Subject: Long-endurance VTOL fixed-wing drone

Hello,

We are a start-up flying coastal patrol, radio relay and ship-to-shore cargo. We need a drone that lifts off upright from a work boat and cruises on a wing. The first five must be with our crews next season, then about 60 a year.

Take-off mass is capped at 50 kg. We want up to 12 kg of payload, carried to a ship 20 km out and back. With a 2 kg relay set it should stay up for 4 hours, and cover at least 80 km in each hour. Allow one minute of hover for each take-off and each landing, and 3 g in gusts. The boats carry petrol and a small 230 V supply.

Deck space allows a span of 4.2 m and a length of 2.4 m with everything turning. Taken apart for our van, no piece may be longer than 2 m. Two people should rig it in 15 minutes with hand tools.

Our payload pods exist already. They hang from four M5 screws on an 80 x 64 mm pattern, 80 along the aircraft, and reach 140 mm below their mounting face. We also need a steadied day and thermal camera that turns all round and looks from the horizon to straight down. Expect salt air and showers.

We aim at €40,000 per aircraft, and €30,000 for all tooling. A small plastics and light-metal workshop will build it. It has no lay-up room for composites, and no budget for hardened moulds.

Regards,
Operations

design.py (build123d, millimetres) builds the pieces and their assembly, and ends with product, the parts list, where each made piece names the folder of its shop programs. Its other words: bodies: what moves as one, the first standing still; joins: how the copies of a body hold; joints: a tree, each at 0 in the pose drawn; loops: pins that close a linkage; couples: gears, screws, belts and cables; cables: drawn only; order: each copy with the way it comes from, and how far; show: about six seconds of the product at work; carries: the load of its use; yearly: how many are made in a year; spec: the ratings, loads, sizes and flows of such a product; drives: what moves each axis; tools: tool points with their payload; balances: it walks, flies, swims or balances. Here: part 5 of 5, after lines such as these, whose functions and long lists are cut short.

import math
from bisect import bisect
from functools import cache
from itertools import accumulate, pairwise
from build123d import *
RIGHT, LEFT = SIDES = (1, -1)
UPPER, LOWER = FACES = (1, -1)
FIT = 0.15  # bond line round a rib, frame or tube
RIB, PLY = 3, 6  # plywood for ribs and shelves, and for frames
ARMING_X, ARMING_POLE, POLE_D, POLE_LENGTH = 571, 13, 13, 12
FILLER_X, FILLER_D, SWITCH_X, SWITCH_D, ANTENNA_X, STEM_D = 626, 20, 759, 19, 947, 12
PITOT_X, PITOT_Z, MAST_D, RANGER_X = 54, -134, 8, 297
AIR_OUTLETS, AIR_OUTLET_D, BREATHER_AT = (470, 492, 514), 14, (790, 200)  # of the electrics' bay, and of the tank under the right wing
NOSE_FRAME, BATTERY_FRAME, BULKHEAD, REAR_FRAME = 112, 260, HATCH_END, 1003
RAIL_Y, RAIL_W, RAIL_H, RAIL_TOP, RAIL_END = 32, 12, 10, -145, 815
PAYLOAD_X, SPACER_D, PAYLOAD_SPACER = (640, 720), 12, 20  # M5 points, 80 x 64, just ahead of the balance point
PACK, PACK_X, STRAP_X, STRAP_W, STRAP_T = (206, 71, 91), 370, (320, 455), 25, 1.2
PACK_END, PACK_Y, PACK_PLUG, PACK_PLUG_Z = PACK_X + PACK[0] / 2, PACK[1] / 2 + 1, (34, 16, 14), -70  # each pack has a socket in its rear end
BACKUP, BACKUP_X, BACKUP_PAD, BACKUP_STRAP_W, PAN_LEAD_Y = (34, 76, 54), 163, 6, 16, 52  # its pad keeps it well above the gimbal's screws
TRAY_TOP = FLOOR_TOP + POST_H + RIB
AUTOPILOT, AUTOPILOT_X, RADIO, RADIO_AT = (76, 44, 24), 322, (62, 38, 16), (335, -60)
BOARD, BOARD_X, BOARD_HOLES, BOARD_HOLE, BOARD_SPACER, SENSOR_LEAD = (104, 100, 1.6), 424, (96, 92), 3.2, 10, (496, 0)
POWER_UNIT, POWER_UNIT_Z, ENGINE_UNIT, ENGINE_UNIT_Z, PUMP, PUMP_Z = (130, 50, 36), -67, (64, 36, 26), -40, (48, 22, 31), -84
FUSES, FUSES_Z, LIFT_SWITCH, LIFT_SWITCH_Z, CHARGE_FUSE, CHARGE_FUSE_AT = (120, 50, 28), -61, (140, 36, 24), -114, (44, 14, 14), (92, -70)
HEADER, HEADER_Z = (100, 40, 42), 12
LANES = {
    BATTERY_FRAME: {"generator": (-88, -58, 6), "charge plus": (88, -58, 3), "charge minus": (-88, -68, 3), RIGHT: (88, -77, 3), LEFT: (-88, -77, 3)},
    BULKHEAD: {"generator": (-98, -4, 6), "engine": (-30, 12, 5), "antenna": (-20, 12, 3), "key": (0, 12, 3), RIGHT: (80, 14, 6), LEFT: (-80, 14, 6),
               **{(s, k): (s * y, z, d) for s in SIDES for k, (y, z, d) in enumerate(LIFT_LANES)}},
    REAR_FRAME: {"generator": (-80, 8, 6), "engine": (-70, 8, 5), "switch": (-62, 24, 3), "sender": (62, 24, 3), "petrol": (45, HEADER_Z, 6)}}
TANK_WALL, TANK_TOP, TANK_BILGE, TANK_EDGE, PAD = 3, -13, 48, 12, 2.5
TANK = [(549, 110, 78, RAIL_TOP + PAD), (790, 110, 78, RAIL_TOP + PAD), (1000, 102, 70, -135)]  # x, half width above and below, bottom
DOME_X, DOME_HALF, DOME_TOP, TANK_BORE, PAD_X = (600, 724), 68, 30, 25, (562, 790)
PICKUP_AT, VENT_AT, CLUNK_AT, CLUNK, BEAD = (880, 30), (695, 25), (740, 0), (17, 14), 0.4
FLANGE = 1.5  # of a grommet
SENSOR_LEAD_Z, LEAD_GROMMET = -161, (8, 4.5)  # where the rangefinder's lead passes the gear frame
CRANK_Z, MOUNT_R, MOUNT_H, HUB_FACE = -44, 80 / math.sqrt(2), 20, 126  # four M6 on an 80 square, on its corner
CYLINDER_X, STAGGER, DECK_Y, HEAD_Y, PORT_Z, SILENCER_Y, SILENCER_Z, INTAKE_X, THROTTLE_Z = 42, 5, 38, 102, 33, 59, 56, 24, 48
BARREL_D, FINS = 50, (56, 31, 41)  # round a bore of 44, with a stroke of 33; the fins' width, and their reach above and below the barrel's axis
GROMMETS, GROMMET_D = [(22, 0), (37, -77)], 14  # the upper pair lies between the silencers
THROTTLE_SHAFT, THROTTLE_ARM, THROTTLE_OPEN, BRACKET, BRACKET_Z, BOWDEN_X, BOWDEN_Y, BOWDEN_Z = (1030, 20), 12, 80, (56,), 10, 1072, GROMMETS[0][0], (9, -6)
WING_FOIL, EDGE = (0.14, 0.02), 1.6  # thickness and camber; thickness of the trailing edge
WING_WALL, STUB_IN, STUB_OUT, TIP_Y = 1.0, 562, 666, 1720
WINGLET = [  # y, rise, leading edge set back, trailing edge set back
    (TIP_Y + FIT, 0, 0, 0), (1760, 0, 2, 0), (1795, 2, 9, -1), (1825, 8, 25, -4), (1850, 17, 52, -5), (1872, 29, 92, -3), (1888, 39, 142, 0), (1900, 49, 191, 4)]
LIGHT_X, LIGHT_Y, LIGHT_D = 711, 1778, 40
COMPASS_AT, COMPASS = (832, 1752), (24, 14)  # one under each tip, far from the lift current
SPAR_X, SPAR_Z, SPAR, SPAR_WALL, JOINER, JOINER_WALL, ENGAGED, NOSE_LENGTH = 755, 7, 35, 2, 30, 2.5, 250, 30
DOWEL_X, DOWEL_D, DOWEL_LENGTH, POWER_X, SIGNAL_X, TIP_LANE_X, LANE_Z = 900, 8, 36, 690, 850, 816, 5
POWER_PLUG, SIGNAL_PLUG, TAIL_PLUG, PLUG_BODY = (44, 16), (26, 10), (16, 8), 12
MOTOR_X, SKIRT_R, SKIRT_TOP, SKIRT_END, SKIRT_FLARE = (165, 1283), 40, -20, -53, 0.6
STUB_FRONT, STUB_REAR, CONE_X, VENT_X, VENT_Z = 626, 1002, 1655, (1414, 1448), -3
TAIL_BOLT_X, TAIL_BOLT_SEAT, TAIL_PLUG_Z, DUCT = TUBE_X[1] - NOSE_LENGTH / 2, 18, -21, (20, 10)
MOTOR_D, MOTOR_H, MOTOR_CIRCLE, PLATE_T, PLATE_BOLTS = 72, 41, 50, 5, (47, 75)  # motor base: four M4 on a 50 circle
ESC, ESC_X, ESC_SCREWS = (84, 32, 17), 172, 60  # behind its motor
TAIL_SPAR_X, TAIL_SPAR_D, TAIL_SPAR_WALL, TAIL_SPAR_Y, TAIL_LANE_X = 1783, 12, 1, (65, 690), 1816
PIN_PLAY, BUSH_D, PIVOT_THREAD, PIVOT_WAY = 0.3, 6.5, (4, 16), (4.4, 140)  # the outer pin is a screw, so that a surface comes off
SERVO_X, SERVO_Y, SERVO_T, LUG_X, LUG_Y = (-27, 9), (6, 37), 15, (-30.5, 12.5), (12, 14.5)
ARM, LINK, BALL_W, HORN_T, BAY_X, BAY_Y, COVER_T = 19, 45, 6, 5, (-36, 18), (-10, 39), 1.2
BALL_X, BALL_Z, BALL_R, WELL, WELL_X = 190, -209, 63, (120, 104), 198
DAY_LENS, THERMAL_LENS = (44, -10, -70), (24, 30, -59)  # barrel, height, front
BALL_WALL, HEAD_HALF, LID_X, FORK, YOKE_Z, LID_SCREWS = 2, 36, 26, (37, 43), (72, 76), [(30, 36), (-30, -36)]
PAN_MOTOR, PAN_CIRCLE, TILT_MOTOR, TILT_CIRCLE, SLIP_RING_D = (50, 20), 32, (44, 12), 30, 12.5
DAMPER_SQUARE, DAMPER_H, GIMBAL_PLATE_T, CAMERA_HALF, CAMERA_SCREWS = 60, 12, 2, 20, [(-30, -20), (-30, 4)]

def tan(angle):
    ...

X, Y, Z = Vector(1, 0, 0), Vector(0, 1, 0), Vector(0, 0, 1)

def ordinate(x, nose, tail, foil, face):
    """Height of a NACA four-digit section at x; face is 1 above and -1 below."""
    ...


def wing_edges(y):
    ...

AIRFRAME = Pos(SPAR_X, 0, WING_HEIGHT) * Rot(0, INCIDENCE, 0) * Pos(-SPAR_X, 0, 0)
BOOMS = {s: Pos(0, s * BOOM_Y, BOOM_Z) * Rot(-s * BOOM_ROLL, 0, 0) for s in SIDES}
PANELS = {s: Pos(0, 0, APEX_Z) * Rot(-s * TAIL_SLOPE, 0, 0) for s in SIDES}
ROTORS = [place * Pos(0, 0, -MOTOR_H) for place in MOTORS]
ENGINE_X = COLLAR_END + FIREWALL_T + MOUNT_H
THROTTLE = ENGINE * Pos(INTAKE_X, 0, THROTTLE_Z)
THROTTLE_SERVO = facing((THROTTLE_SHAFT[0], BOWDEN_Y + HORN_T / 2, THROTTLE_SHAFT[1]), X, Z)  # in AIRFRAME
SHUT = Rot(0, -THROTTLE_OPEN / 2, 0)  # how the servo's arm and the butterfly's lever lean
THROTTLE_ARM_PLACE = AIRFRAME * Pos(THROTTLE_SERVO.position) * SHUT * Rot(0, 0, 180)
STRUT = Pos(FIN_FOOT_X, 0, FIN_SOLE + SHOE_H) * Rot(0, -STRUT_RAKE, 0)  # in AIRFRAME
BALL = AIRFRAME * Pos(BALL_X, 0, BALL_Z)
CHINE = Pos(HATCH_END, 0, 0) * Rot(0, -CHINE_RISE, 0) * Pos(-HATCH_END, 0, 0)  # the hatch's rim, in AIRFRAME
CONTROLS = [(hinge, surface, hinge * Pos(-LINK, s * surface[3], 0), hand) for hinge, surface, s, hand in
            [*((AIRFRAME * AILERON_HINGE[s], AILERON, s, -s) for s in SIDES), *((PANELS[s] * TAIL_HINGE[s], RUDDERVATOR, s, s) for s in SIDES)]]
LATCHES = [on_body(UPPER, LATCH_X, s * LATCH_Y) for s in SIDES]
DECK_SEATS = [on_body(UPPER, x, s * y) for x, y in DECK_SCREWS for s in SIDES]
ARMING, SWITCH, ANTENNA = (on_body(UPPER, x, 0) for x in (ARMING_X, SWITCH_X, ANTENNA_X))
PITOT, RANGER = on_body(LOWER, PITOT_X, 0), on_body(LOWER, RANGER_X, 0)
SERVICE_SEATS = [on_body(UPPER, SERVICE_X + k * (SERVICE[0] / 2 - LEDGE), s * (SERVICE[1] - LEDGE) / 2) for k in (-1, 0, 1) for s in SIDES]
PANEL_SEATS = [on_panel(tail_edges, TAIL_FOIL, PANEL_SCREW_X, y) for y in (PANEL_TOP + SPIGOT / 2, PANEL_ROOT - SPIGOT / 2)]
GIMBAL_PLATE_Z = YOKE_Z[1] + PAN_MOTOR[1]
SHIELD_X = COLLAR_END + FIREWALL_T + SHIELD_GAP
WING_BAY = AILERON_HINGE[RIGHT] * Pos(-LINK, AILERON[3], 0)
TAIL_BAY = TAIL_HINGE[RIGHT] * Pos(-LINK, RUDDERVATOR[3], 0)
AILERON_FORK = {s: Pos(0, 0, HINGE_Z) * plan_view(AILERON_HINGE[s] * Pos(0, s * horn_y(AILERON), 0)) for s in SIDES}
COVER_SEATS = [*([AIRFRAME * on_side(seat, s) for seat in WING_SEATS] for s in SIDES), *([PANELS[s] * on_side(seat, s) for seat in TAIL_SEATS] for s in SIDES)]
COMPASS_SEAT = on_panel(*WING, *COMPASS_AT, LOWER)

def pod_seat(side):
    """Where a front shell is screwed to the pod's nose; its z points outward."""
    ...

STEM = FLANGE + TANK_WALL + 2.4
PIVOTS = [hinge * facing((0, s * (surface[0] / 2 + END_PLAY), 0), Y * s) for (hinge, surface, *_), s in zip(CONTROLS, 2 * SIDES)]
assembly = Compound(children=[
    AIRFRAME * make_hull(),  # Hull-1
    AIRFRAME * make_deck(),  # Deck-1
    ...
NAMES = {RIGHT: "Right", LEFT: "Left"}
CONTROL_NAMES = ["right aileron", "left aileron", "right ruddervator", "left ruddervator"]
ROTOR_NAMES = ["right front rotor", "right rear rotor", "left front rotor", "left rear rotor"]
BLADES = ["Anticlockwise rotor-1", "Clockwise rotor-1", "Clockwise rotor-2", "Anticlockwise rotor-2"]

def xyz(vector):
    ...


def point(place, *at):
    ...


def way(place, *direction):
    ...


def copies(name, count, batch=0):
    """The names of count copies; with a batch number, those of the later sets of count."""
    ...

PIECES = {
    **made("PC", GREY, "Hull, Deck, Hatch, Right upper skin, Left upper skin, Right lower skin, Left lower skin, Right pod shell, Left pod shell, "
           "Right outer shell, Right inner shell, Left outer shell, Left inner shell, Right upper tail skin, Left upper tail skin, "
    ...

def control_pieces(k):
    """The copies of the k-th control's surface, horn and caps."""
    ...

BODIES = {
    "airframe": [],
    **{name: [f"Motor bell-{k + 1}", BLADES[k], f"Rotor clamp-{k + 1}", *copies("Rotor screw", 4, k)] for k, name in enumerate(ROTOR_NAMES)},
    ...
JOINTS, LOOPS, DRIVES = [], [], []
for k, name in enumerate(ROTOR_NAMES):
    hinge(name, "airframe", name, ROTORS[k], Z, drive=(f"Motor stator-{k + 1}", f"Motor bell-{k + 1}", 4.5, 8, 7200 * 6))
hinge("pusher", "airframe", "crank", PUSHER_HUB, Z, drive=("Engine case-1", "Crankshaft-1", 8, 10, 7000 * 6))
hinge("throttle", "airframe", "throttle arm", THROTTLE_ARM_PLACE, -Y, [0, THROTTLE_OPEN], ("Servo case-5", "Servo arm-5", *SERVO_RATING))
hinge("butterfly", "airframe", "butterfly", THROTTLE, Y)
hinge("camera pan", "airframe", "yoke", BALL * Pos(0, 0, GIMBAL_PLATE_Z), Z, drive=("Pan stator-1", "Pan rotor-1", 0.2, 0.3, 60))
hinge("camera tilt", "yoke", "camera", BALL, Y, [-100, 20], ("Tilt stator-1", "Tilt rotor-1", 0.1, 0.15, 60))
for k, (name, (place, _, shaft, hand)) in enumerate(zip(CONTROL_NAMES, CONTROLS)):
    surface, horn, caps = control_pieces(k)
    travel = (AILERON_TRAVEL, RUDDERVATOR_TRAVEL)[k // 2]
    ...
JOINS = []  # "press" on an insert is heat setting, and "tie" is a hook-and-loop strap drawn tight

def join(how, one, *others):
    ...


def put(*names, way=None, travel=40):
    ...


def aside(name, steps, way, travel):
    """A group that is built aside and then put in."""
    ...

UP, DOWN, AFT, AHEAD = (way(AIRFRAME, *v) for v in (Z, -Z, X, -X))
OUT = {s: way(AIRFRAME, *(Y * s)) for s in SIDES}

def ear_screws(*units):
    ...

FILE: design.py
def fuselage_steps():
    frames = ["Battery frame-1", "Gear frame-1", "Bulkhead-1", "Front spar frame-1", "Rear spar frame-1"]
    join("glue", "Hull-1", "Deck-1", "Engine ring-1", "Nose frame-1", *frames, "Rear frame-1", "Pitot probe-1", "Sill-1")
    join("glue", "Deck-1", "Engine ring-1", "Bulkhead-1", "Rear frame-1", "Arming socket-1", "Service frame-1")
    for k in range(2):
        join("glue", f"Rail-{k + 1}", *frames, "Battery floor-1", f"Tank pad-{k + 1}", f"Gear spacer-{k + 1}", f"Gear spacer-{k + 3}")
        join("tie", f"Battery strap-{k + 1}", "Lift battery-1", "Lift battery-2", "Battery floor-1")
        join("rests", "Fuel tank-1", f"Tank pad-{k + 1}")
    join("glue", "Sill-1", "Sill seal-1")
    join("glue", "Bulkhead-1", "End pad-1", "Bow seal-1")
    join("glue", "Rear frame-1", "End pad-2")
    join("glue", "Battery floor-1", "Pack stop-1")
    join("glue", "Fin block-1", "Hull-1", "Rear frame-1")
    join("glue", "Nose shelf-1", "Nose frame-1", "Battery frame-1")
    join("glue", "Latch bridge-1", "Nose frame-1")
    join("glue", "Nose frame-1", "Nose weight-1")
    join("glue", "Service frame-1", "Service gasket-1")
    join("glue", "Engine ring-1", *copies("Ring nut", 4))
    join("press", "Latch bridge-1", *copies("Latch insert", 2))
    join("press", "Service frame-1", *copies("Service insert", 6))
    join("press", "Fin block-1", "Fin insert-1")
    join("snap", "Gear frame-1", "Frame grommet-1")
    join("glue", "Fin strut-1", "Fin-1", "Foot-3")
    join("glue", "Landing bow-1", "Foot-1", "Foot-2")
    for grommet, wall, fitting in zip([*copies("Tank grommet", 3), "Filler grommet-1"], [*3 * ["Fuel tank-1"], "Deck-1"],
                                      ("Filler neck-1", "Fuel pickup-1", "Tank vent-1", "Filler neck-1")):
        join("snap", grommet, wall)
        join("press", grommet, fitting)
    join("rests", "Fuel clunk-1", "Fuel tank-1")
    join("magnet", "Arming socket-1", "Arming plug-1")
    join("glue", "Centre spar-1", "Front spar frame-1", "Rear spar frame-1", "Spar pad-1", *copies("Mouth liner", 2), *copies("Bolt liner", 2))
    ribs = [*copies("Centre rib A", 2), *copies("Centre root rib", 2)]
    cores = {face: [f"{hand} {face} centre core-1" for hand in NAMES.values()] for face in ("lower", "upper")}
    join("glue", "Centre spar-1", *ribs, *cores["lower"], *cores["upper"])
    join("glue", "Hull-1", *ribs, *cores["lower"])
    join("glue", "Deck-1", *ribs, *cores["upper"])
    sockets = []
    for k, s in enumerate(SIDES):
        join("glue", cores["lower"][k], cores["upper"][k])
        join("glue", f"Centre root rib-{k + 1}", f"Power surround-{k + 1}", f"Wing surround-{k + 1}")
        sockets += [put(f"{name} socket-{k + 1}", f"{name} surround-{k + 1}", way=OUT[s]) for name in ("Power", "Wing")]
    normal, along_strut = (lambda place, sign=1: way(AIRFRAME * place, 0, 0, sign)), way(AIRFRAME * STRUT, *-Z)
    clunk_way = [way(AIRFRAME, 0, 0, 20), way(AIRFRAME, PICKUP_AT[0] - CLUNK_AT[0], PICKUP_AT[1] - CLUNK_AT[1], 0), way(AIRFRAME, 0, 0, 170)]
    return [
        put("Hull-1"), *aside("socket", [put("Fin block-1"), put("Fin insert-1", way=OUT[LEFT])], UP, 160),
        *aside("ring", [put("Engine ring-1"), put(*copies("Ring nut", 4), way=AHEAD, travel=70)], UP, 250),
        *aside("strut", [put("Fin strut-1"), put("Fin-1", way=along_strut, travel=200), put("Foot-3", way=DOWN)], along_strut, 70),
        put("Fin washer-1", way=OUT[RIGHT], travel=80), put("Fin screw-1", way=OUT[RIGHT], travel=100), put("Pitot probe-1", way=normal(PITOT)),
        put("Rangefinder-1", way=normal(RANGER)), put("Stem nut-2", way=normal(RANGER, -1)),
        *aside("keel", [
            put("Bulkhead-1"), put(*copies("Rail", 2), way=AHEAD, travel=300), put("Gear frame-1", way=AHEAD, travel=180),
            put("Frame grommet-1", way=AFT), put("Battery frame-1", way=AHEAD),
            put("Front spar frame-1", way=AFT, travel=100), put("Rear spar frame-1", way=AFT, travel=60),
            put("Battery floor-1", way=UP, travel=220), put("Fuse block-1", "Lift switch-1", "Charge fuse-1", "Bow seal-1", way=AHEAD),
            put(*ear_screws("fuses", "switch", "charge"), way=AHEAD),
            put("Pack stop-1", way=UP), put("End pad-1", way=AFT), put("Nose shelf-1", way=AHEAD), put("Nose frame-1", way=AHEAD), put("Nose weight-1", way=AHEAD),
            put(*copies("Gear spacer", 4), way=DOWN), put(*copies("Tank pad", 2), way=UP, travel=200)], UP, 250),
        put(*copies("Payload spacer", 4), way=DOWN), put("Sill-1", way=UP, travel=160), put("Sill seal-1", way=UP, travel=160),
        *aside("bridge", [put("Latch bridge-1"), *(put(f"Latch insert-{k + 1}", way=normal(p)) for k, p in enumerate(LATCHES))], UP, 60),
        *aside("rear frame", [put("Rear frame-1"), put("End pad-2", way=AHEAD)], UP, 220),
        *aside("tank", [put("Fuel tank-1"), {"put": ["Fuel clunk-1"], "path": clunk_way}, put(*copies("Tank grommet", 3), way=UP),
                        put("Fuel pickup-1", "Tank vent-1", way=UP, travel=130)], UP, 220),
        put("Header tank-1", way=AHEAD), put(*ear_screws("header"), way=AHEAD),
        *aside("centre wing", [
            put("Centre spar-1"), put("Spar pad-1", way=DOWN), {"put": [*copies("Mouth liner", 2), *copies("Bolt liner", 2)], "in_place": "poured"},
            *(put(rib, way=OUT[SIDES[k % 2]], travel=360) for k, rib in enumerate(ribs)), *sockets,
            put(*cores["lower"], way=DOWN, travel=60), put(*cores["upper"], way=UP, travel=60)], UP, 100),
        *aside("deck", [
            put("Deck-1"), put("Arming socket-1", way=normal(ARMING)), put("Ignition switch-1", way=normal(SWITCH)), put("Switch nut-1", way=normal(SWITCH, -1)),
            put("Filler grommet-1", way=UP),
            *aside("ledge", [put("Service frame-1"), *(put(f"Service insert-{k + 1}", way=normal(seat)) for k, seat in enumerate(SERVICE_SEATS))], DOWN, 80)], UP, 100),
        *(put(f"Deck screw-{k + 1}", way=normal(seat)) for k, seat in enumerate(DECK_SEATS)),
        put("Filler neck-1", way=UP), put("Fuel cap-1", way=UP), {"put": ["Service gasket-1"], "in_place": "poured"},
        *aside("panel", [put("Service panel-1"), put("Satellite antenna-1", way=normal(ANTENNA)), put("Stem nut-1", way=normal(ANTENNA, -1))], UP, 40),
        *(put(f"Service screw-{k + 1}", way=normal(seat)) for k, seat in enumerate(SERVICE_SEATS)),
        *aside("bow", [put("Landing bow-1"), put("Foot-1", "Foot-2", way=DOWN)], DOWN, 60), put(*copies("Gear screw", 4), way=DOWN, travel=50)]


def gimbal_steps():
    join("glue", "Gimbal plate-1", "Slip ring body-1")
    join("glue", "Pan rotor-1", "Slip ring shaft-1")
    join("glue", "Yoke-1", "Bearing outer ring-1")
    join("glue", "Gimbal head-1", "Thermal camera-1")
    join("glue", "Day camera-1", "Camera window-1")
    head = [put("Gimbal head-1"), put("Tilt rotor-1", "Tilt stator-1", way=OUT[RIGHT]), put(*copies("Tilt screw", 4, 1), way=OUT[LEFT], travel=70),
            put("Thermal camera-1", "Day camera-1", way=AFT, travel=110), put(*copies("Camera screw", 2), way=OUT[LEFT]), put("Camera window-1", way=AHEAD)]
    lid = [put("Gimbal lid-1"), put("Balance weight-1", way=AHEAD), put("Weight screw-1", way=AHEAD)]
    return [*aside("gimbal", [
        put("Gimbal plate-1"), put("Pan stator-1", "Pan rotor-1", way=DOWN), put(*copies("Gimbal screw", 4), way=UP),
        put("Slip ring body-1", "Slip ring shaft-1", way=UP), put(*copies("Damper", 4), way=UP), put(*copies("Gimbal screw", 4, 1), way=DOWN),
        put("Yoke-1", way=DOWN), put(*copies("Pan screw", 4), way=DOWN, travel=140), put("Bearing outer ring-1", "Bearing inner ring-1", way=OUT[LEFT]),
        *aside("head", head, DOWN, 140), put(*copies("Tilt screw", 4), way=OUT[RIGHT]), put("Tilt axle-1", way=OUT[LEFT]), put("Axle screw-1", way=AFT),
        *aside("lid", lid, AFT, 40), put(*copies("Lid screw", 2), way=AFT),
        *(put(*names, way=OUT[s]) for k, s in enumerate(SIDES) for names in ([f"Gimbal cap-{k + 1}"], copies("Cap screw", 2, k)))], DOWN, 120),
        put(*copies("Gimbal screw", 4, 2), way=UP)]


def electrics_steps():
    join("glue", "Autopilot pad-1", "Tray-1", "Autopilot-1")
    join("glue", "Nose shelf-1", "Backup pad-1")
    join("tie", "Backup strap-1", "Backup battery-1", "Nose shelf-1")
    tray = [put("Tray-1"), put("Radio-1", "Autopilot pad-1", *copies("Board spacer", 4), way=UP), put(*copies("Box screw", 6), way=DOWN),
            put("Autopilot-1", "Supply board-1", way=UP), put(*copies("Board screw", 4), way=UP)]
    packs = []
    for k in range(2):
        join("glue", f"Lift battery-{k + 1}", f"Pack pad-{k + 1}")
        join("press", f"Lift battery-{k + 1}", f"Pack plug-{k + 1}")  # its sprung contacts hold it, and a hand pulls it out
        packs += aside(f"pack {k + 1}", [put(f"Lift battery-{k + 1}"), put(f"Pack pad-{k + 1}", way=AHEAD)], UP, 200)
    return [put("Power unit-1", "Backup pad-1", way=UP, travel=120), put(*copies("Unit screw", 2), way=AFT),
            *packs, put("Backup battery-1", way=UP, travel=200), {"put": [*copies("Battery strap", 2), "Backup strap-1"], "in_place": "tied"},
            put(*copies("Tray post", 2), way=UP, travel=200), {"put": copies("Pack plug", 2), "path": [way(AIRFRAME, 11.5, 0, 0), way(AIRFRAME, 0, 0, 140)]},
            {"group": "tray", "steps": tray}, {"put": ["@tray"], "path": [way(AIRFRAME, PLY + 1, 0, 0), way(AIRFRAME, 0, 0, 110)]}, put(*copies("Tray screw", 2), way=UP)]


def engine_steps():
    join("snap", "Firewall-1", *copies("Firewall grommet", 4))
    join("snap", "Heat shield-1", *copies("Shield grommet", 4))
    servo = [put("Throttle bracket-1"), {"put": ["Servo case-5", "Servo arm-5"], "path": [way(AIRFRAME, 13, 0, 0), way(AIRFRAME, 0, 0, 60)]},
             put(*copies("Servo screw", 2, 4), way=OUT[RIGHT])]
    return [{"group": "throttle servo", "steps": servo},
            {"put": ["@throttle servo"], "path": [way(AIRFRAME, 5, 0, 0), way(AIRFRAME, 0, 0, -50), way(AIRFRAME, 130, 0, 0)]},
            {"put": ear_screws("bracket"), "path": [way(AIRFRAME, 20, 0, 0), way(AIRFRAME, 0, 0, -50), way(AIRFRAME, 110, 0, 0)]},
            put("Engine controller-1", "Fuel pump-1", way=AFT, travel=130), put(*ear_screws("controller", "pump"), way=AFT, travel=130), *aside("engine", [
        put("Engine case-1", "Crankshaft-1", "Generator stator-1", "Generator rotor-1", "Throttle valve-1", "Air filter-1",
            *copies("Cylinder", 2), *copies("Silencer", 2), *copies("Plug cap", 2)),
        put(*copies("Engine mount", 4), way=AHEAD), *aside("shield", [put("Heat shield-1"), put(*copies("Shield grommet", 4), way=AFT)], AHEAD, 40),
        put(*copies("Shield spacer", 4), way=AHEAD),
        *aside("firewall", [put("Firewall-1"), put(*copies("Firewall grommet", 4), way=AFT)], AHEAD, 40),
        put(*copies("Mount screw", 4), way=AHEAD)], AFT, 60),
        put(*copies("Firewall screw", 4), way=AFT, travel=25)]


def surface_steps(k):
    """A control surface with its caps. Its horn slides into the notch along the lower flank."""
    (surface, horn, caps), (place, _, _, hand), insert, pin = control_pieces(k), CONTROLS[k], f"Horn insert-{k + 1}", f"Horn pin-{k + 1}"
    join("glue", surface, horn, *caps)
    join("press", horn, insert)
    join("glue", horn, pin)
    return [put(surface), *(put(cap, way=way(place, *(Y * s))) for cap, s in zip(caps, SIDES)),
            *aside(f"{CONTROL_NAMES[k]} horn", [put(horn), put(insert, pin, way=way(place, *(Y * -hand)))], way(place * Rot(0, -8, 0), *-X), 40)]


def skin_steps(k, skin, panel, travel):
    """A lower skin with the bosses for the k-th servo's cover. It comes from below and a little ahead, past the horn."""
    bosses = copies("Cover boss", 4, k)
    join("glue", skin, *bosses)
    return aside(f"{CONTROL_NAMES[k]} skin", [put(skin), *(put(boss, way=way(seat, *-Z)) for boss, seat in zip(bosses, COVER_SEATS[k]))], way(panel * Rot(0, 6, 0), *-Z), travel)


def servo_steps(k, cover, below):
    """A servo and its pushrod go into their cover, and the cover under its skin."""
    place, _, _, hand = CONTROLS[k]
    side, (first, second) = way(place, *(Y * -hand)), copies("Link screw", 2, k)
    return [*aside(f"{CONTROL_NAMES[k]} servo", [
        put(f"Servo case-{k + 1}", f"Servo arm-{k + 1}"), put(f"Pushrod-{k + 1}", *copies("Link ball", 2, k), way=side), put(first, way=side),
        put(cover, way=way(place, *-Z)), put(*copies("Servo screw", 2, k), way=side)], below, 50),
        *(put(screw, way=way(seat, *Z)) for screw, seat in zip(copies("Cover screw", 4, k), COVER_SEATS[k])), put(second, way=side)]


def nose_steps(name, nose, insert, below, along):
    join("press", nose, insert)
    return aside(name, [put(nose), put(insert, way=below)], along, 40)


def boom_steps(k, s):
    n, hand, boom = k + 1, NAMES[s], BOOMS[s]
    up, down, back, ahead = (way(boom, *v) for v in (Z, -Z, X, -X))
    stub, tube, joiner, formers = f"{hand} stub-1", f"Boom tube-{n}", f"Joiner-{n}", [f"Former {c}-{n}" for c in "ABCDEFG"]
    shells = {side: (f"{NAMES[side]} pod shell-{n}", f"{hand} {'outer' if side == s else 'inner'} shell-1") for side in SIDES}
    join("glue", stub, tube, joiner, formers[2], formers[3], f"Power plug-{n}", *(f"Wing {name}-{n + m}" for name in ("plug", "dowel") for m in (0, 2)))
    posts = [*copies("Shell post 45", 3, k), f"Shell post 48-{n}", f"Shell post 50-{n}"]
    join("glue", tube, *formers, *posts, f"Boom nose-{n}")
    join("glue", joiner, f"Joiner nose-{n}", f"Joiner nose-{n + 2}")
    join("glue", formers[6], f"Tail surround-{n}")
    join("glue", f"Motor plate-{2 * k + 1}", f"Pod nose-{n}")
    join("glue", shells[s][1], f"{hand} vent cover-1")
    steps = [put(stub), put(joiner, way=OUT[s], travel=380), put(tube, way=back, travel=850)]
    for m, side in ((n, -s), (n + 2, s)):
        steps += [*nose_steps(f"joiner nose {m}", f"Joiner nose-{m}", f"Joiner insert-{m}", DOWN, OUT[side]),
                  put(f"Wing plug-{m}", f"Wing dowel-{m}", *[f"Power plug-{n}"] * (m == n), way=OUT[side])]
    steps += [*(put(name, way=ahead, travel=450) for name in formers[2::-1]), *(put(name, way=back, travel=780) for name in formers[3:]),
              put(f"Tail socket-{n}", f"Tail surround-{n}", way=back), *nose_steps(f"boom nose {n}", f"Boom nose-{n}", f"Boom insert-{n}", down, back)]
    for m in (2 * k, 2 * k + 1):
        steps += [*aside(f"{ROTOR_NAMES[m]} motor", [put(f"Motor stator-{m + 1}", f"Motor bell-{m + 1}"), put(f"Motor plate-{m + 1}", way=up),
                                                     put(*copies("Motor screw", 4, m), way=up)], down, 60),
                  put(f"Motor controller-{m + 1}", way=down, travel=60), put(*copies("Crush sleeve", 2, m), way=up),
                  put(*copies("Plate bolt", 2, m), *copies("Controller screw", 2, m), way=up, travel=50),
                  put(*copies("Plate nut", 2, m), way=down, travel=60)]
    steps += [put(*posts, way=way(boom, *Y), travel=50), put(f"Pod nose-{n}", way=up)]
    steps += [put(*names, way=way(boom, *(Y * side)), travel=90) for m, side in enumerate(SIDES) for names in (shells[side], copies("Shell screw", 5, 2 * k + m))]
    steps += [put(screw, way=way(boom * pod_seat(side), *Z)) for screw, side in zip(copies("Pod screw", 2, k), SIDES)]
    steps += [put(f"{hand} vent cover-1", way=way(boom, *(Y * s)))]
    return [*aside(f"{hand.lower()} boom", steps, OUT[s], ENGAGED + 30), put(f"Joiner bolt-{n}", way=DOWN)]


def wing_steps(k, s):
    n, hand = k + 1, NAMES[s]
    spar, socket, rear, winglet, block = f"Outer spar-{n}", f"Joiner socket-{n}", f"Rear spar-{n}", f"{hand} winglet-1", f"{hand} hinge block-1"
    root, collar, liners = f"Outer root rib-{n}", f"Spar collar-{n}", [f"Mouth liner-{n + 2}", f"Bolt liner-{n + 2}"]
    skins, cores = ([f"{hand} {face} {name}-1" for face in ("lower", "upper")] for name in ("skin", "core"))
    inboard, outboard = (way(PIVOTS[k], 0, 0, sign) for sign in (-1, 1))
    fork, back = f"Aileron fork-{n}", way(AIRFRAME * AILERON_FORK[s], *X)
    join("glue", spar, socket, root, collar, *cores, winglet)
    join("glue", socket, root, collar, *cores, *liners)
    join("glue", rear, *cores, block, fork)
    join("glue", root, f"Wing surround-{n + 2}")
    join("glue", winglet, f"{hand} light-1", f"Compass-{n}")
    join("press", winglet, f"Pivot insert-{n}")
    join("glue", block, f"Hinge pin-{n}")
    join("glue", *skins)
    join("glue", *cores)
    for skin, core in zip(skins, cores):
        join("glue", skin, core, root, collar, rear, winglet, block, fork)
    tip = [put(winglet), put(f"{hand} light-1", way=UP), put(f"Compass-{n}", way=way(AIRFRAME * COMPASS_SEAT, *Z)), put(f"Pivot insert-{n}", way=inboard)]
    return [*aside(f"{hand.lower()} wing", [
        put(spar), put(socket, way=AHEAD), {"put": liners, "in_place": "poured"}, put(root, way=OUT[-s]), put(f"Wing socket-{n + 2}", f"Wing surround-{n + 2}", way=OUT[-s]),
        put(collar, way=OUT[s], travel=850), *aside(f"{hand.lower()} tip", tip, OUT[s], 60), put(cores[0], way=DOWN, travel=60), put(cores[1], way=UP, travel=60),
        put(rear, way=UP), put(fork, way=back), *aside(CONTROL_NAMES[k], surface_steps(k), back, 70),
        put(f"Pivot screw-{n}", way=outboard, travel=PIVOT_WAY[1]), *aside(f"{hand.lower()} hinge", [put(block), put(f"Hinge pin-{n}", way=outboard)], inboard, 20),
        *skin_steps(k, skins[0], AIRFRAME, 60), put(skins[1], way=UP, travel=60), *servo_steps(k, f"{hand} wing servo cover-1", DOWN)],
        OUT[s], ENGAGED + 30), put(f"Joiner bolt-{n + 2}", way=DOWN)]


def tail_steps():
    steps = [put("Tail apex-1")]
    for k, s in enumerate(SIDES):
        n, hand, panel = k + 1, NAMES[s], PANELS[s]
        down, up, below = way(panel, *(Y * s)), way(panel, *Z), way(panel, *-Z)
        spar, rear, cone, pin, insert = f"Tail spar-{n}", f"Tail rear spar-{n}", f"{hand} tail cone-1", f"Hinge pin-{n + 2}", f"Pivot insert-{n + 2}"
        skins, cores = [f"{hand} {face} tail skin-1" for face in ("lower", "upper")], [f"{NAMES[-s]} tail core-2", f"{hand} tail core-1"]
        fork, back = f"Ruddervator fork-{n}", way(panel, *X)
        join("glue", "Tail apex-1", spar, pin, *skins)
        join("glue", cone, spar, f"Tail plug-{n}", *skins)
        join("press", cone, insert)
        join("glue", *skins)
        join("glue", *cores)
        for skin, core in zip(skins, cores):
            join("glue", core, skin, spar, rear)
        join("glue", rear, *skins)
        join("glue", fork, rear, *skins)
        inside = [put(spar), put(cores[0], way=below), put(cores[1], way=up), put(rear, way=up), put(fork, way=back),
                  *aside(CONTROL_NAMES[k + 2], surface_steps(k + 2), back, 20)]
        steps += [put(pin, way=down), *aside(f"{hand.lower()} tail panel", inside, down, 70),
                  *aside(f"{hand.lower()} cone", [put(cone), put(insert, way=[-v for v in down]), put(f"Tail plug-{n}", way=way(panel, *-X))], down, 90),
                  put(f"Pivot screw-{n + 2}", way=down, travel=PIVOT_WAY[1]),
                  *skin_steps(k + 2, skins[0], panel, 30), put(skins[1], way=up, travel=30),
                  *(put(screw, way=way(panel * seat, *Z)) for screw, seat in zip(copies("Panel screw", 2, k), PANEL_SEATS)),
                  *servo_steps(k + 2, f"{hand} tail servo cover-1", below)]
    return [*aside("tail", steps, [1, 0, 0], 130), *(put(f"Tail {name}-{k + 1}", way=way(BOOMS[s], *-Z)) for k, s in enumerate(SIDES) for name in ("washer", "bolt"))]


def closing_steps():
    join("glue", "Hatch-1", "Hatch bow-1", "Hatch rim-1", *copies("Latch cup", 2))
    join("glue", "Hatch bow-1", *copies("Hatch peg", 2))
    normals = [way(AIRFRAME * place, *Z) for place in LATCHES]
    steps = [put("Pusher propeller-1", way=AFT), put("Pusher clamp-1", way=AFT), put(*copies("Pusher bolt", 6), way=AFT)]
    for k, place in enumerate(ROTORS):
        steps += [put(*names, way=way(place, *-Z)) for names in ([BLADES[k]], [f"Rotor clamp-{k + 1}"], copies("Rotor screw", 4, k))]
    return [*steps, {"group": "hatch", "steps": [put("Hatch-1"), put("Hatch bow-1", way=DOWN, travel=70), put(*copies("Hatch peg", 2), way=AFT),
                                                 put("Hatch rim-1", way=way(AIRFRAME * CHINE, *-Z)),
                                                 *(put(f"Latch cup-{k + 1}", way=normal) for k, normal in enumerate(normals))]},
            {"put": ["@hatch"], "path": [way(AIRFRAME, -12, 0, 0), way(AIRFRAME, 0, 0, 160)]},
            *(put(f"Latch screw-{k + 1}", way=normal) for k, normal in enumerate(normals)), put("Arming plug-1", way=way(AIRFRAME * ARMING, *Z))]

ORDER = [*fuselage_steps(), *gimbal_steps(), *electrics_steps(), *engine_steps(),
         *(step for build in (boom_steps, wing_steps) for k, s in enumerate(SIDES) for step in build(k, s)), *tail_steps(), *closing_steps()]


# Cables and hoses. Their small plugs, their lugs and the crimped ends of hoses and throttle cable are left out
RED, BLACK, WHITE, YELLOW, BRAID = "red rubber", "black rubber", "white rubber", "yellow rubber", "stainless steel"


def at(place, *corners, side=RIGHT):
    """Corners in a frame; for the left side their y is turned round."""
    return [(place * Pos(x, side * y, z)).position for x, y, z in corners]


def lead(d, finish, corners, body="airframe", ends_on=None, starts_on=None):
    """A cable along straight runs, with bends of a little over three diameters."""
    ways = [(b - a).normalized() for a, b in zip(corners, corners[1:])]
    through = [(corners[0], ways[0])]
    for corner, u, v in zip(corners[1:], ways, ways[1:]):
        back = 3.2 * d * tan(u.get_angle(v) / 2)
        through += [(corner - u * back, u), (corner + v * back, v)]
    bodies = [starts_on or body, *[body] * (len(through) - 1), ends_on or body]
    return {"d": d, "finish": finish, "through": [[name, xyz(p), xyz(u)] for name, (p, u) in zip(bodies, [*through, (corners[-1], ways[-1])])]}


# The board's connectors, from its middle
TERMINALS = {"8 V A": (43, -15), "8 V B": (43, 15), "engine": (30, -44), "lift switch": (30, 44), "right wing": (-2, 44), "left wing": (-2, -44),
             "gimbal": (-30, 44), "power unit": (-30, -44), "radio": (-46, -30), "autopilot": (-46, -5), "compasses": (-46, 17), "rangefinder": (-46, 31)}


def from_board(name, height):
    x, y = TERMINALS[name]
    return [(BOARD_X + x, y, TRAY_TOP + BOARD_SPACER + BOARD[2]), (BOARD_X + x, y, height)]


def lane(frame, name, *places):
    """Corners in line with a lead's hole in a frame."""
    y, z, _ = LANES[frame][name]
    return [(x, y, z) for x in places]


def over_tank(name):
    """The way aft through the bulkhead, over the tank's dome and over the spar."""
    y = LANES[BULKHEAD][name][0]
    return [*lane(BULKHEAD, name, 525, 562), (596, y, DOME_TOP + 6), (795, y, DOME_TOP + 6)]


def lift_cables():
    """From the packs to the centre wing's ends, and the leads that charge and watch the packs."""
    plug_x, plug_z, low, (charge_y, charge_z) = PACK_END + PACK_PLUG[2] / 2, PACK_PLUG_Z - PACK_PLUG[1] / 2, LIFT_SWITCH_Z + 4, CHARGE_FUSE_AT
    front, middle, end, unit_x = BULKHEAD - LIFT_SWITCH[2], BULKHEAD - LIFT_SWITCH[2] / 2, LIFT_SWITCH[0] / 2, BATTERY_FRAME - POWER_UNIT[2] / 2
    key = (ARMING * Pos(-ARMING_POLE, 0, -POLE_LENGTH)).position

    def to_unit(name):
        (x, y, z), = lane(BATTERY_FRAME, name, unit_x)
        return [(x, y, z), (x, math.copysign(POWER_UNIT[0] / 2, y), z)]

    runs = [(8, BLACK, [(plug_x, PACK_Y - 8, plug_z), (plug_x, PACK_Y - 8, low), (plug_x, 8 - PACK_Y, low), (plug_x, 8 - PACK_Y, plug_z)]),
            (3, RED, [(middle, end, low - 4), (middle, charge_y, low - 4), (BULKHEAD - 10, charge_y, charge_z - CHARGE_FUSE[0] / 2)]),
            (3, RED, [(BULKHEAD - CHARGE_FUSE[2], charge_y, -58), *lane(BATTERY_FRAME, "charge plus", 480), *to_unit("charge plus")]),
            (3, BLACK, [(middle, -end, low + 6), (middle, -88, low + 6), *lane(BATTERY_FRAME, "charge minus", middle), *to_unit("charge minus")]),
            (3, WHITE, [tuple(key), *lane(BULKHEAD, "key", key.X, 525), (503, 10, 12), (503, 10, low), (front, 10, low)]),
            (4, WHITE, [*from_board("lift switch", 8), (501, -10, 6), (501, -10, low), (front, -10, low)]),
            (6, BLACK, [(ENGINE_X - 5.5, -GROMMETS[0][0], GROMMETS[0][1] - 2.2), (1090, -GROMMETS[0][0], GROMMETS[0][1] - 2.2), *lane(REAR_FRAME, "generator", 1040, 860),
                        (805, -80, 31), (690, -80, 31), (590, -96, 8), *lane(BULKHEAD, "generator", 560, 522), (470, -97, -48),
                        *lane(BATTERY_FRAME, "generator", 430), *to_unit("generator")])]
    for s, colour in zip(SIDES, (RED, BLACK)):
        _, y, z = lane(BATTERY_FRAME, s, 0)[0]
        runs += [(8, colour, [(plug_x, s * (PACK_Y + 8), plug_z), (plug_x, s * (PACK_Y + 8), low), (front, s * (PACK_Y + 8), low)]),
                 (8, colour, [(middle, s * 20, LIFT_SWITCH_Z + LIFT_SWITCH[1] / 2), (middle, s * 20, FUSES_Z - FUSES[1] / 2)]),
                 (3, YELLOW, [(290, s * (PACK[1] + 1), z), (290, y, z), *to_unit(s)])]
        for k, (turn, core) in enumerate(zip((14, 6, -6, -14), (RED, BLACK, BLACK, RED))):
            (_, y, z), wide = lane(BULKHEAD, (s, k), 0)[0], s * (77 + 6 * k)
            runs.append((4.5, core, [(524, y, FUSES_Z + FUSES[1] / 2), (524, y, z), (556, y, z), (590, wide, z), (POWER_X + turn, wide, z),
                                     (POWER_X + turn, s * 200, LANE_Z), (POWER_X + turn, s * (STUB_IN - PLUG_BODY), LANE_Z)]))
    return [lead(d, colour, at(AIRFRAME, *corners)) for d, colour, corners in runs]


def engine_cables():
    """The engine controller's leads, the fuel's hoses and the throttle's cable."""
    back, end, pump_back, (pass_y, pass_z) = REAR_FRAME + PLY + ENGINE_UNIT[2], ENGINE_UNIT[0] / 2, REAR_FRAME + PLY + PUMP[2], GROMMETS[0]
    (pick_x, pick_y), pickup, vent, header_x = PICKUP_AT, TANK_TOP + FLANGE, DOME_TOP + FLANGE + 8, REAR_FRAME - HEADER[2] + HEADER[1] / 2
    servo_end, floor = tuple((THROTTLE_SERVO * Pos(-10, SERVO_Y[1], 0)).position), TANK[0][3] + TANK_WALL + CLUNK[1] / 2
    sheath = [(BOWDEN_X - 3, BOWDEN_Y, BOWDEN_Z[0]), (BOWDEN_X + 6, BOWDEN_Y, BOWDEN_Z[0]), (1098, BOWDEN_Y, pass_z - 3.2), (SHIELD_X + 3, BOWDEN_Y, pass_z - 3.2),
              (ENGINE_X - 3, BOWDEN_Y, BOWDEN_Z[1]), (ENGINE_X + 3, BOWDEN_Y, BOWDEN_Z[1])]

    def to_end(name, x, z):
        (_, y, _), = corner = lane(REAR_FRAME, name, x)
        return [*corner, (x, y, z), (x, math.copysign(end, y), z)]

    runs = [
        (5, WHITE, [*from_board("engine", 10), *over_tank("engine"), *lane(REAR_FRAME, "engine", 880), *to_end("engine", 1027, -30)]),
        (3, WHITE, [(SWITCH_X + SWITCH_D / 2, 0, 44), (800, 0, 44), (830, -10, 26), *lane(REAR_FRAME, "switch", 900), *to_end("switch", 1020, -52)]),
        (3, WHITE, [(*PICKUP_AT, pickup + 13), (*PICKUP_AT, 24), *lane(REAR_FRAME, "sender", 930), *to_end("sender", 1020, -52)]),
        (3, RED, [(back, -8, -52), (1056, -8, -52), (1056, -8, PUMP_Z), (pump_back, -8, PUMP_Z)]),
        (4, WHITE, [servo_end, (servo_end[0], -26, servo_end[2]), (servo_end[0], -26, ENGINE_UNIT_Z + ENGINE_UNIT[1] / 2)]),
        (4, WHITE, [(back, -8, -30), (1066, -8, -30), (1096, -pass_y, pass_z + 3.2), (ENGINE_X - 5.5, -pass_y, pass_z + 3.2)]),
        (5, YELLOW, [(*PICKUP_AT, pickup - STEM - 3), (*PICKUP_AT, -80), (CLUNK_AT[0] + 60, CLUNK_AT[1], floor), (CLUNK_AT[0] + CLUNK[0] / 2, CLUNK_AT[1], floor)]),
        (6, BRAID, [(pick_x + 18, pick_y, pickup + 8), (pick_x + 34, pick_y, pickup + 8), (945, 76, 6), (header_x, 76, 6), (header_x, HEADER[0] / 2, 6)]),
        (6, BRAID, [*lane(REAR_FRAME, "petrol", REAR_FRAME, 1072), (1072, 18, PUMP_Z), (pump_back, 18, PUMP_Z)]),
        (6, BRAID, [(pump_back, 8, PUMP_Z), (1084, 8, PUMP_Z), (1084, 8, pass_z + 2.2), (1108, pass_y, pass_z + 2.2), (ENGINE_X + 2, pass_y, pass_z + 2.2),
                    (ENGINE_X + INTAKE_X - 11, 13, pass_z + 2.2)]),
        (5, BLACK, [(VENT_AT[0] + 18, VENT_AT[1], vent), (BREATHER_AT[0], VENT_AT[1], vent), (BREATHER_AT[0] + 12, 80, 16), (BREATHER_AT[0] + 12, 130, 16), (*BREATHER_AT, 12),
                    (*BREATHER_AT, ordinate(BREATHER_AT[0], *wing_edges(BREATHER_AT[1]), WING_FOIL, LOWER) - 3)]),
        (4, BRAID, sheath)]
    for s in SIDES:
        x, (y, z), low = ENGINE_X + CYLINDER_X + s * STAGGER, GROMMETS[1], CRANK_Z - FINS[2] - 9
        runs.append((5, BLACK, [(back, s * 22, -50), (1052, s * 22, -50), (1100, s * y, z), (ENGINE_X, s * y, z), (x - 20, s * y, low), (x, s * (y + 20), low),
                                (x, s * (HEAD_Y + 10), low), (x, s * (HEAD_Y + 10), CRANK_Z - 22)]))
    wire = [*at(THROTTLE_ARM_PLACE, (-3.5, HORN_T / 2, -THROTTLE_ARM)), *at(AIRFRAME, (BOWDEN_X - 8, BOWDEN_Y, BOWDEN_Z[0]), *sheath[1:-1], (ENGINE_X + 8, BOWDEN_Y, BOWDEN_Z[1])),
            *at(THROTTLE * SHUT, (-3.5, BOWDEN_Y, -THROTTLE_ARM))]
    return [*(lead(d, colour, at(AIRFRAME, *corners)) for d, colour, corners in runs), lead(1.2, BRAID, wire, starts_on="throttle arm", ends_on="butterfly")]


def avionics_cables():
    unit_x, unit_top = BATTERY_FRAME - POWER_UNIT[2] / 2, POWER_UNIT_Z + POWER_UNIT[1] / 2
    pilot_top, ring_top = TRAY_TOP + PAD + AUTOPILOT[2], BALL_Z + GIMBAL_PLATE_Z + 10
    to_unit = lambda y, z: [(300, y, z), (unit_x, y, -4), (unit_x, y, unit_top)]
    to_pilot = lambda name, x: [*from_board(name, 15), (x, TERMINALS[name][1], 15), (x, TERMINALS[name][1], pilot_top)]
    runs = [
        (6, RED, [*from_board("8 V A", 16), (380, -34, 16), *to_unit(-34, 8)]),
        (6, RED, [*from_board("8 V B", 23), (380, -27, 23), *to_unit(-27, 8)]),
        (4, WHITE, [*from_board("power unit", 4), *to_unit(-44, 4)]),
        (5, YELLOW, [(BACKUP_X + BACKUP[0] / 2, -25, -60), (BATTERY_FRAME - POWER_UNIT[2], -25, -60)]),
        (3, BLACK, [(ANTENNA_X - STEM_D / 2, 0, 45), (915, 0, 45), (860, -20, 38), *over_tank("antenna")[::-1], (480, 4, 30), (330, 6, 14), (330, 6, pilot_top)]),
        (5, WHITE, to_pilot("autopilot", 343)), (3, WHITE, to_pilot("compasses", 350)),
        (3, WHITE, [*from_board("radio", -3), (355, RADIO_AT[1], -3), (355, RADIO_AT[1], TRAY_TOP + RADIO[2])]),
        (4, WHITE, [*from_board("rangefinder", 6), (470, 31, 6), (*SENSOR_LEAD, 2), (*SENSOR_LEAD, SENSOR_LEAD_Z), (RANGER_X, 0, SENSOR_LEAD_Z), tuple((RANGER * Pos(0, 0, -7)).position)]),
        (4, WHITE, [*from_board("gimbal", 4), (300, 32, 2), (235, 24, -14), (BALL_X, 2.2, -50), (BALL_X, 2.2, ring_top)]),
        (3, WHITE, [(325, RADIO_AT[1], TRAY_TOP + RADIO[2]), (325, RADIO_AT[1], -2), (270, -60, -12), (210, -56, -22), (BALL_X, -2.2, -46), (BALL_X, -2.2, ring_top)]),
        (3, WHITE, [*from_board("gimbal", -2), (300, 42, -6), (235, 48, -16), (BALL_X, PAN_LEAD_Y, -50), (BALL_X, PAN_LEAD_Y, -118), (BALL_X, PAN_MOTOR[0] / 2, -118)]),
        *((3, YELLOW, [*(tuple((PITOT * Pos(0, u, z)).position) for z in (-12, -43.5)), (134, u, u - 87), (134, -46, u - 87), (185, u - 46, -80), (212, u - 40, -30),
                       (245, u - 14, -14), (AUTOPILOT_X - AUTOPILOT[0] / 2, u - 14, -14)]) for u in (-1.6, 1.6)),
        *((6, WHITE, [*from_board(f"{NAMES[s].lower()} wing", 10), *lane(BULKHEAD, s, 515, 565), (690, s * 89, 31), (800, s * 89, 31), (SIGNAL_X, s * 98, 12),
                      (SIGNAL_X, s * 140, LANE_Z), (SIGNAL_X, s * (STUB_IN - PLUG_BODY), LANE_Z)]) for s in SIDES)]
    return [lead(d, colour, at(AIRFRAME, *corners)) for d, colour, corners in runs]


def side_cables(s):
    """In one boom, one outer wing and one tail panel."""
    wing, boom = (lambda *corners, place=place: at(place, *corners, side=s) for place in (AIRFRAME, BOOMS[s]))
    drop = lambda x, z: wing((x, STUB_IN + FIT + PLUG_BODY, LANE_Z), (x, 601.5, LANE_Z)) + boom((x, -17.3, z))  # down beside the boom tube
    front_end, rear_start, duct = MOTOR_X[0] + ESC_X + ESC[0] / 2, MOTOR_X[1] + ESC_X - ESC[0] / 2, -18
    round_motor = lambda lane, y, z: [(960, lane, duct), (1165, lane, duct), (1195, y, duct + z), (1228, y, z), (1358, y, z)]
    to_lane = lambda pole, x: [(SIGNAL_X + pole, STUB_OUT + PLUG_BODY, LANE_Z), (SIGNAL_X + pole, STUB_OUT + 24, LANE_Z), (TIP_LANE_X + x, STUB_OUT + 56, LANE_Z)]
    runs = [
        (4.5, RED, drop(POWER_X - 14, -18) + boom((642, -6, duct), (front_end, -6, duct))),
        (4.5, BLACK, drop(POWER_X - 6, -24) + boom((658, 0, -24), (638, 0, duct), (front_end, 0, duct))),
        (4.5, RED, drop(POWER_X + 14, -19) + boom((738, -6.5, -19), *round_motor(-6.5, -18, 2.5), (1390, -18.5, -17), (rear_start, -11, -18))),
        (4.5, BLACK, drop(POWER_X + 6, -25) + boom((728, -1.5, -25), (790, -1.5, duct), *round_motor(-1.5, -18, -2.5), (1386, -18.5, -22), (rear_start, -10, -25))),
        (2.5, WHITE, drop(SIGNAL_X - 6, -27) + boom((810, 6, -27), (660, 6, -22), (638, 6, duct), (front_end, 6, duct))),
        (2.5, WHITE, drop(SIGNAL_X + 6, -25) + boom((895, 3, -25), *round_motor(3, 17, -2.5), (1390, 17.5, -20), (rear_start, 12, -24))),
        (4, WHITE, drop(SIGNAL_X + 2.5, -28) + boom((895, 7, -28), *round_motor(7, 17.5, 2.5), (1500, 17.5, 2.5), (1514, 17.5, -17), (1534, 3, duct),
                                                    (1615, 0, TAIL_PLUG_Z), (CONE_X - FIT - PLUG_BODY, 0, TAIL_PLUG_Z))),
        (4, WHITE, wing((SIGNAL_X - 1.5, STUB_IN + FIT + PLUG_BODY, LANE_Z), (SIGNAL_X - 1.5, STUB_OUT - FIT - PLUG_BODY, LANE_Z))),
        (4, WHITE, wing(*to_lane(6, 5), (TIP_LANE_X + 5, WING_BAY.position.Y - 100, LANE_Z), *(tuple((WING_BAY * Pos(-12, -y, 0)).position) for y in (56, SERVO_Y[1])))),
        (2.5, WHITE, wing(*to_lane(-2, -0.5), (TIP_LANE_X - 0.5, TIP_Y, LANE_Z), (COMPASS_AT[0] - 4, TIP_Y + 12, LANE_Z - 2), (COMPASS_AT[0] - 4, COMPASS_AT[1] - 11, LANE_Z - 2))),
        (3, WHITE, wing(*to_lane(-9, -5), (TIP_LANE_X - 5, LIGHT_Y, LANE_Z), (LIGHT_X + LIGHT_D / 2, LIGHT_Y, LANE_Z))),
        (4, WHITE, boom((CONE_X + PLUG_BODY, 0, TAIL_PLUG_Z), (1685, 0, TAIL_PLUG_Z), (1712, -11, TAIL_PLUG_Z), (1770, -11, TAIL_PLUG_Z))
         + at(PANELS[s], (TAIL_LANE_X, 712, 0), (TAIL_LANE_X, TAIL_BAY.position.Y + SERVO_Y[1], 0), side=s)),
        *((d, colour, boom((x + math.sqrt(MOTOR_D ** 2 / 4 - y * y), y, -22), (x + 84, y, -22), (x + 101, lane, -18.5), (x + ESC_X - ESC[0] / 2, lane, -18.5)))
          for x in MOTOR_X for d, colour, y, lane in ((4, RED, 12.5, 7), (4, BLACK, 8, 2.5), (4, YELLOW, -8, -2.5), (2, WHITE, -12, -7)))]
    return [lead(*run) for run in runs]


def gimbal_cables():
    """Down the right cheek, the tilt motor's supply and its CAN. Down the left one, supply and CAN, and beside them the video, to both cameras."""
    def cheek(u, s, end, z):
        return at(BALL, *((u, *corner) for corner in ((1.5, YOKE_Z[1]), (1.5, 66), (41.3, 66), (41.3, 38), (51, 20), (51, z), (end, z))), side=s)

    return [cable for u, colour in ((-1.4, WHITE), (1.4, BLACK)) for cable in (
        lead(2.6, colour, cheek(u, RIGHT, FORK[0], 6), "yoke"),
        lead(2.6, colour, cheek(u, LEFT, CAMERA_HALF, 0), "yoke", "camera"),
        lead(2.6, colour, at(BALL, (-16, u, THERMAL_LENS[1]), (0, u, THERMAL_LENS[1]), (0, u, DAY_LENS[1] + CAMERA_HALF)), "camera"))]


def turns(count):
    """The lift rotors, each turned its own way."""
    return {name: 360 * count * (1 if blade.startswith("Anti") else -1) for name, blade in zip(ROTOR_NAMES, BLADES)}


product = {
    "name": "Long-endurance VTOL fixed-wing drone",
    "yearly": 60,
    "balances": True,
    "pieces": PIECES,
    "bodies": BODIES,
    "joins": JOINS,
    "joints": JOINTS,
    "loops": LOOPS,
    "couples": [{"follows": "butterfly", "drive": "throttle", "ratio": 1, "cable": True}],
    "drives": DRIVES,
    "tools": [{"on": "Rail-1", "at": point(AIRFRAME, sum(PAYLOAD_X) / 2, 0, RAIL_TOP - RAIL_H - PAYLOAD_SPACER), "payload_kg": 12}],
    # Arming: the key on the deck closes the lift switch. Without it, neither the packs nor the charger reach a motor. The switch reports volts
    #   and amperes on CAN 1, and has a fused branch of the servo rail.
    # Generator, 500 W: to the power unit. That charges the backup battery, and the lift packs through the 15 A fuse on their side of the lift switch;
    #   a lead from each pack brings its cells' taps and thermistor. On the autopilot's word, by CAN 1, it starts the engine from the backup battery,
    #   or parks the pusher level for a landing. The autopilot has the engine started only in the air, and begins the last descent only when the
    #   crank sensor shows the blades stopped and level.
    # Servo rail, 8 V, 12 A at the servos' rating and 20 A with all five stalled: two outputs of the power unit, 25 A each behind ideal diodes, joined on the supply
    #   board. Each servo, each wing tip, the engine controller, the gimbal and the lift switch has a fuse of its own there. A 14-core cable to each wing
    #   carries three of these branches, the signals for two controllers, two servos and the light, and CAN 2 for the compass.
    # Engine cable: two branches and CAN 1, to the engine controller. That has leads to both plugs, the pump, the level sender, the throttle servo, the
    #   deck switch, which stops ignition and pump, and the engine's terminal, for crank sensor and injector.
    # Gimbal, supply and CAN 1 in four cores: to the pan motor, and through the slip ring to the tilt motor and the cameras. Their video comes back in
    #   four more, and goes from the slip ring to the radio.
    # Avionics rail, 5 V, 2 A: two converters on the board, joined by ideal diodes. Both hang on the servo rail, and one on the power unit's 12 V output as
    #   well, which the backup battery holds up. They feed the autopilot; radio and rangefinder have a fuse each, and a four-core cable.
    # Small plugs on the board: JST GH with 3 ways for CAN 2, 4 for the rangefinder, 6 for the radio and 15 for the autopilot; JST XH with 4 for the
    #   lift switch and 5 for the gimbal.
    # Petrol: clunk on a limp hose, pickup, header tank, pump, throttle body, in PTFE hose with a steel braid. The tank breathes through its roll-over
    #   valve, under the right wing. Two hoses join the pitot probe to the autopilot.
    # Cooling air enters round the gimbal, passes the power unit and the packs, and leaves through the belly; the tank's bay is shut off from it.
    "cables": [*lift_cables(), *engine_cables(), *avionics_cables(), *side_cables(RIGHT), *side_cables(LEFT), *gimbal_cables()],
    "order": ORDER,
    "carries": [{"on": copies("Rail", 2), "newtons": 195}],  # payload and fuel
    "show": [
        {"move": {"right aileron": 20, "left aileron": -20, "right ruddervator": 25, "left ruddervator": 25, "camera pan": 50}, "seconds": 0.7},
        {"move": {"right aileron": -20, "left aileron": 20, "right ruddervator": -25, "left ruddervator": -25, "camera pan": -50}, "seconds": 0.9},
        {"move": {**turns(2), **dict.fromkeys(CONTROL_NAMES, 0), "camera pan": 0, "camera tilt": -90, "throttle": 20, "pusher": 360}, "seconds": 1.6, "steady": True},
        {"move": {**turns(4), "throttle": 80, "pusher": 1440, "camera tilt": -30}, "seconds": 1.6, "steady": True},
        {"move": {"pusher": 2520, "throttle": 50, "camera pan": 180, "right ruddervator": -10, "left ruddervator": 10}, "seconds": 1.4, "steady": True}],
    "spec": {"grams": 33500, "size": [None, 2 * WINGLET[-1][0], None], "volts": 52,
             "hot": {**dict.fromkeys(copies("Silencer", 2), 350), **dict.fromkeys(copies("Cylinder", 2), 220), **dict.fromkeys(copies("Plug cap", 2), 120),
                     **dict.fromkeys(("Engine case-1", "Crankshaft-1", "Generator stator-1", "Generator rotor-1", "Throttle valve-1", "Air filter-1"), 90)}},
}
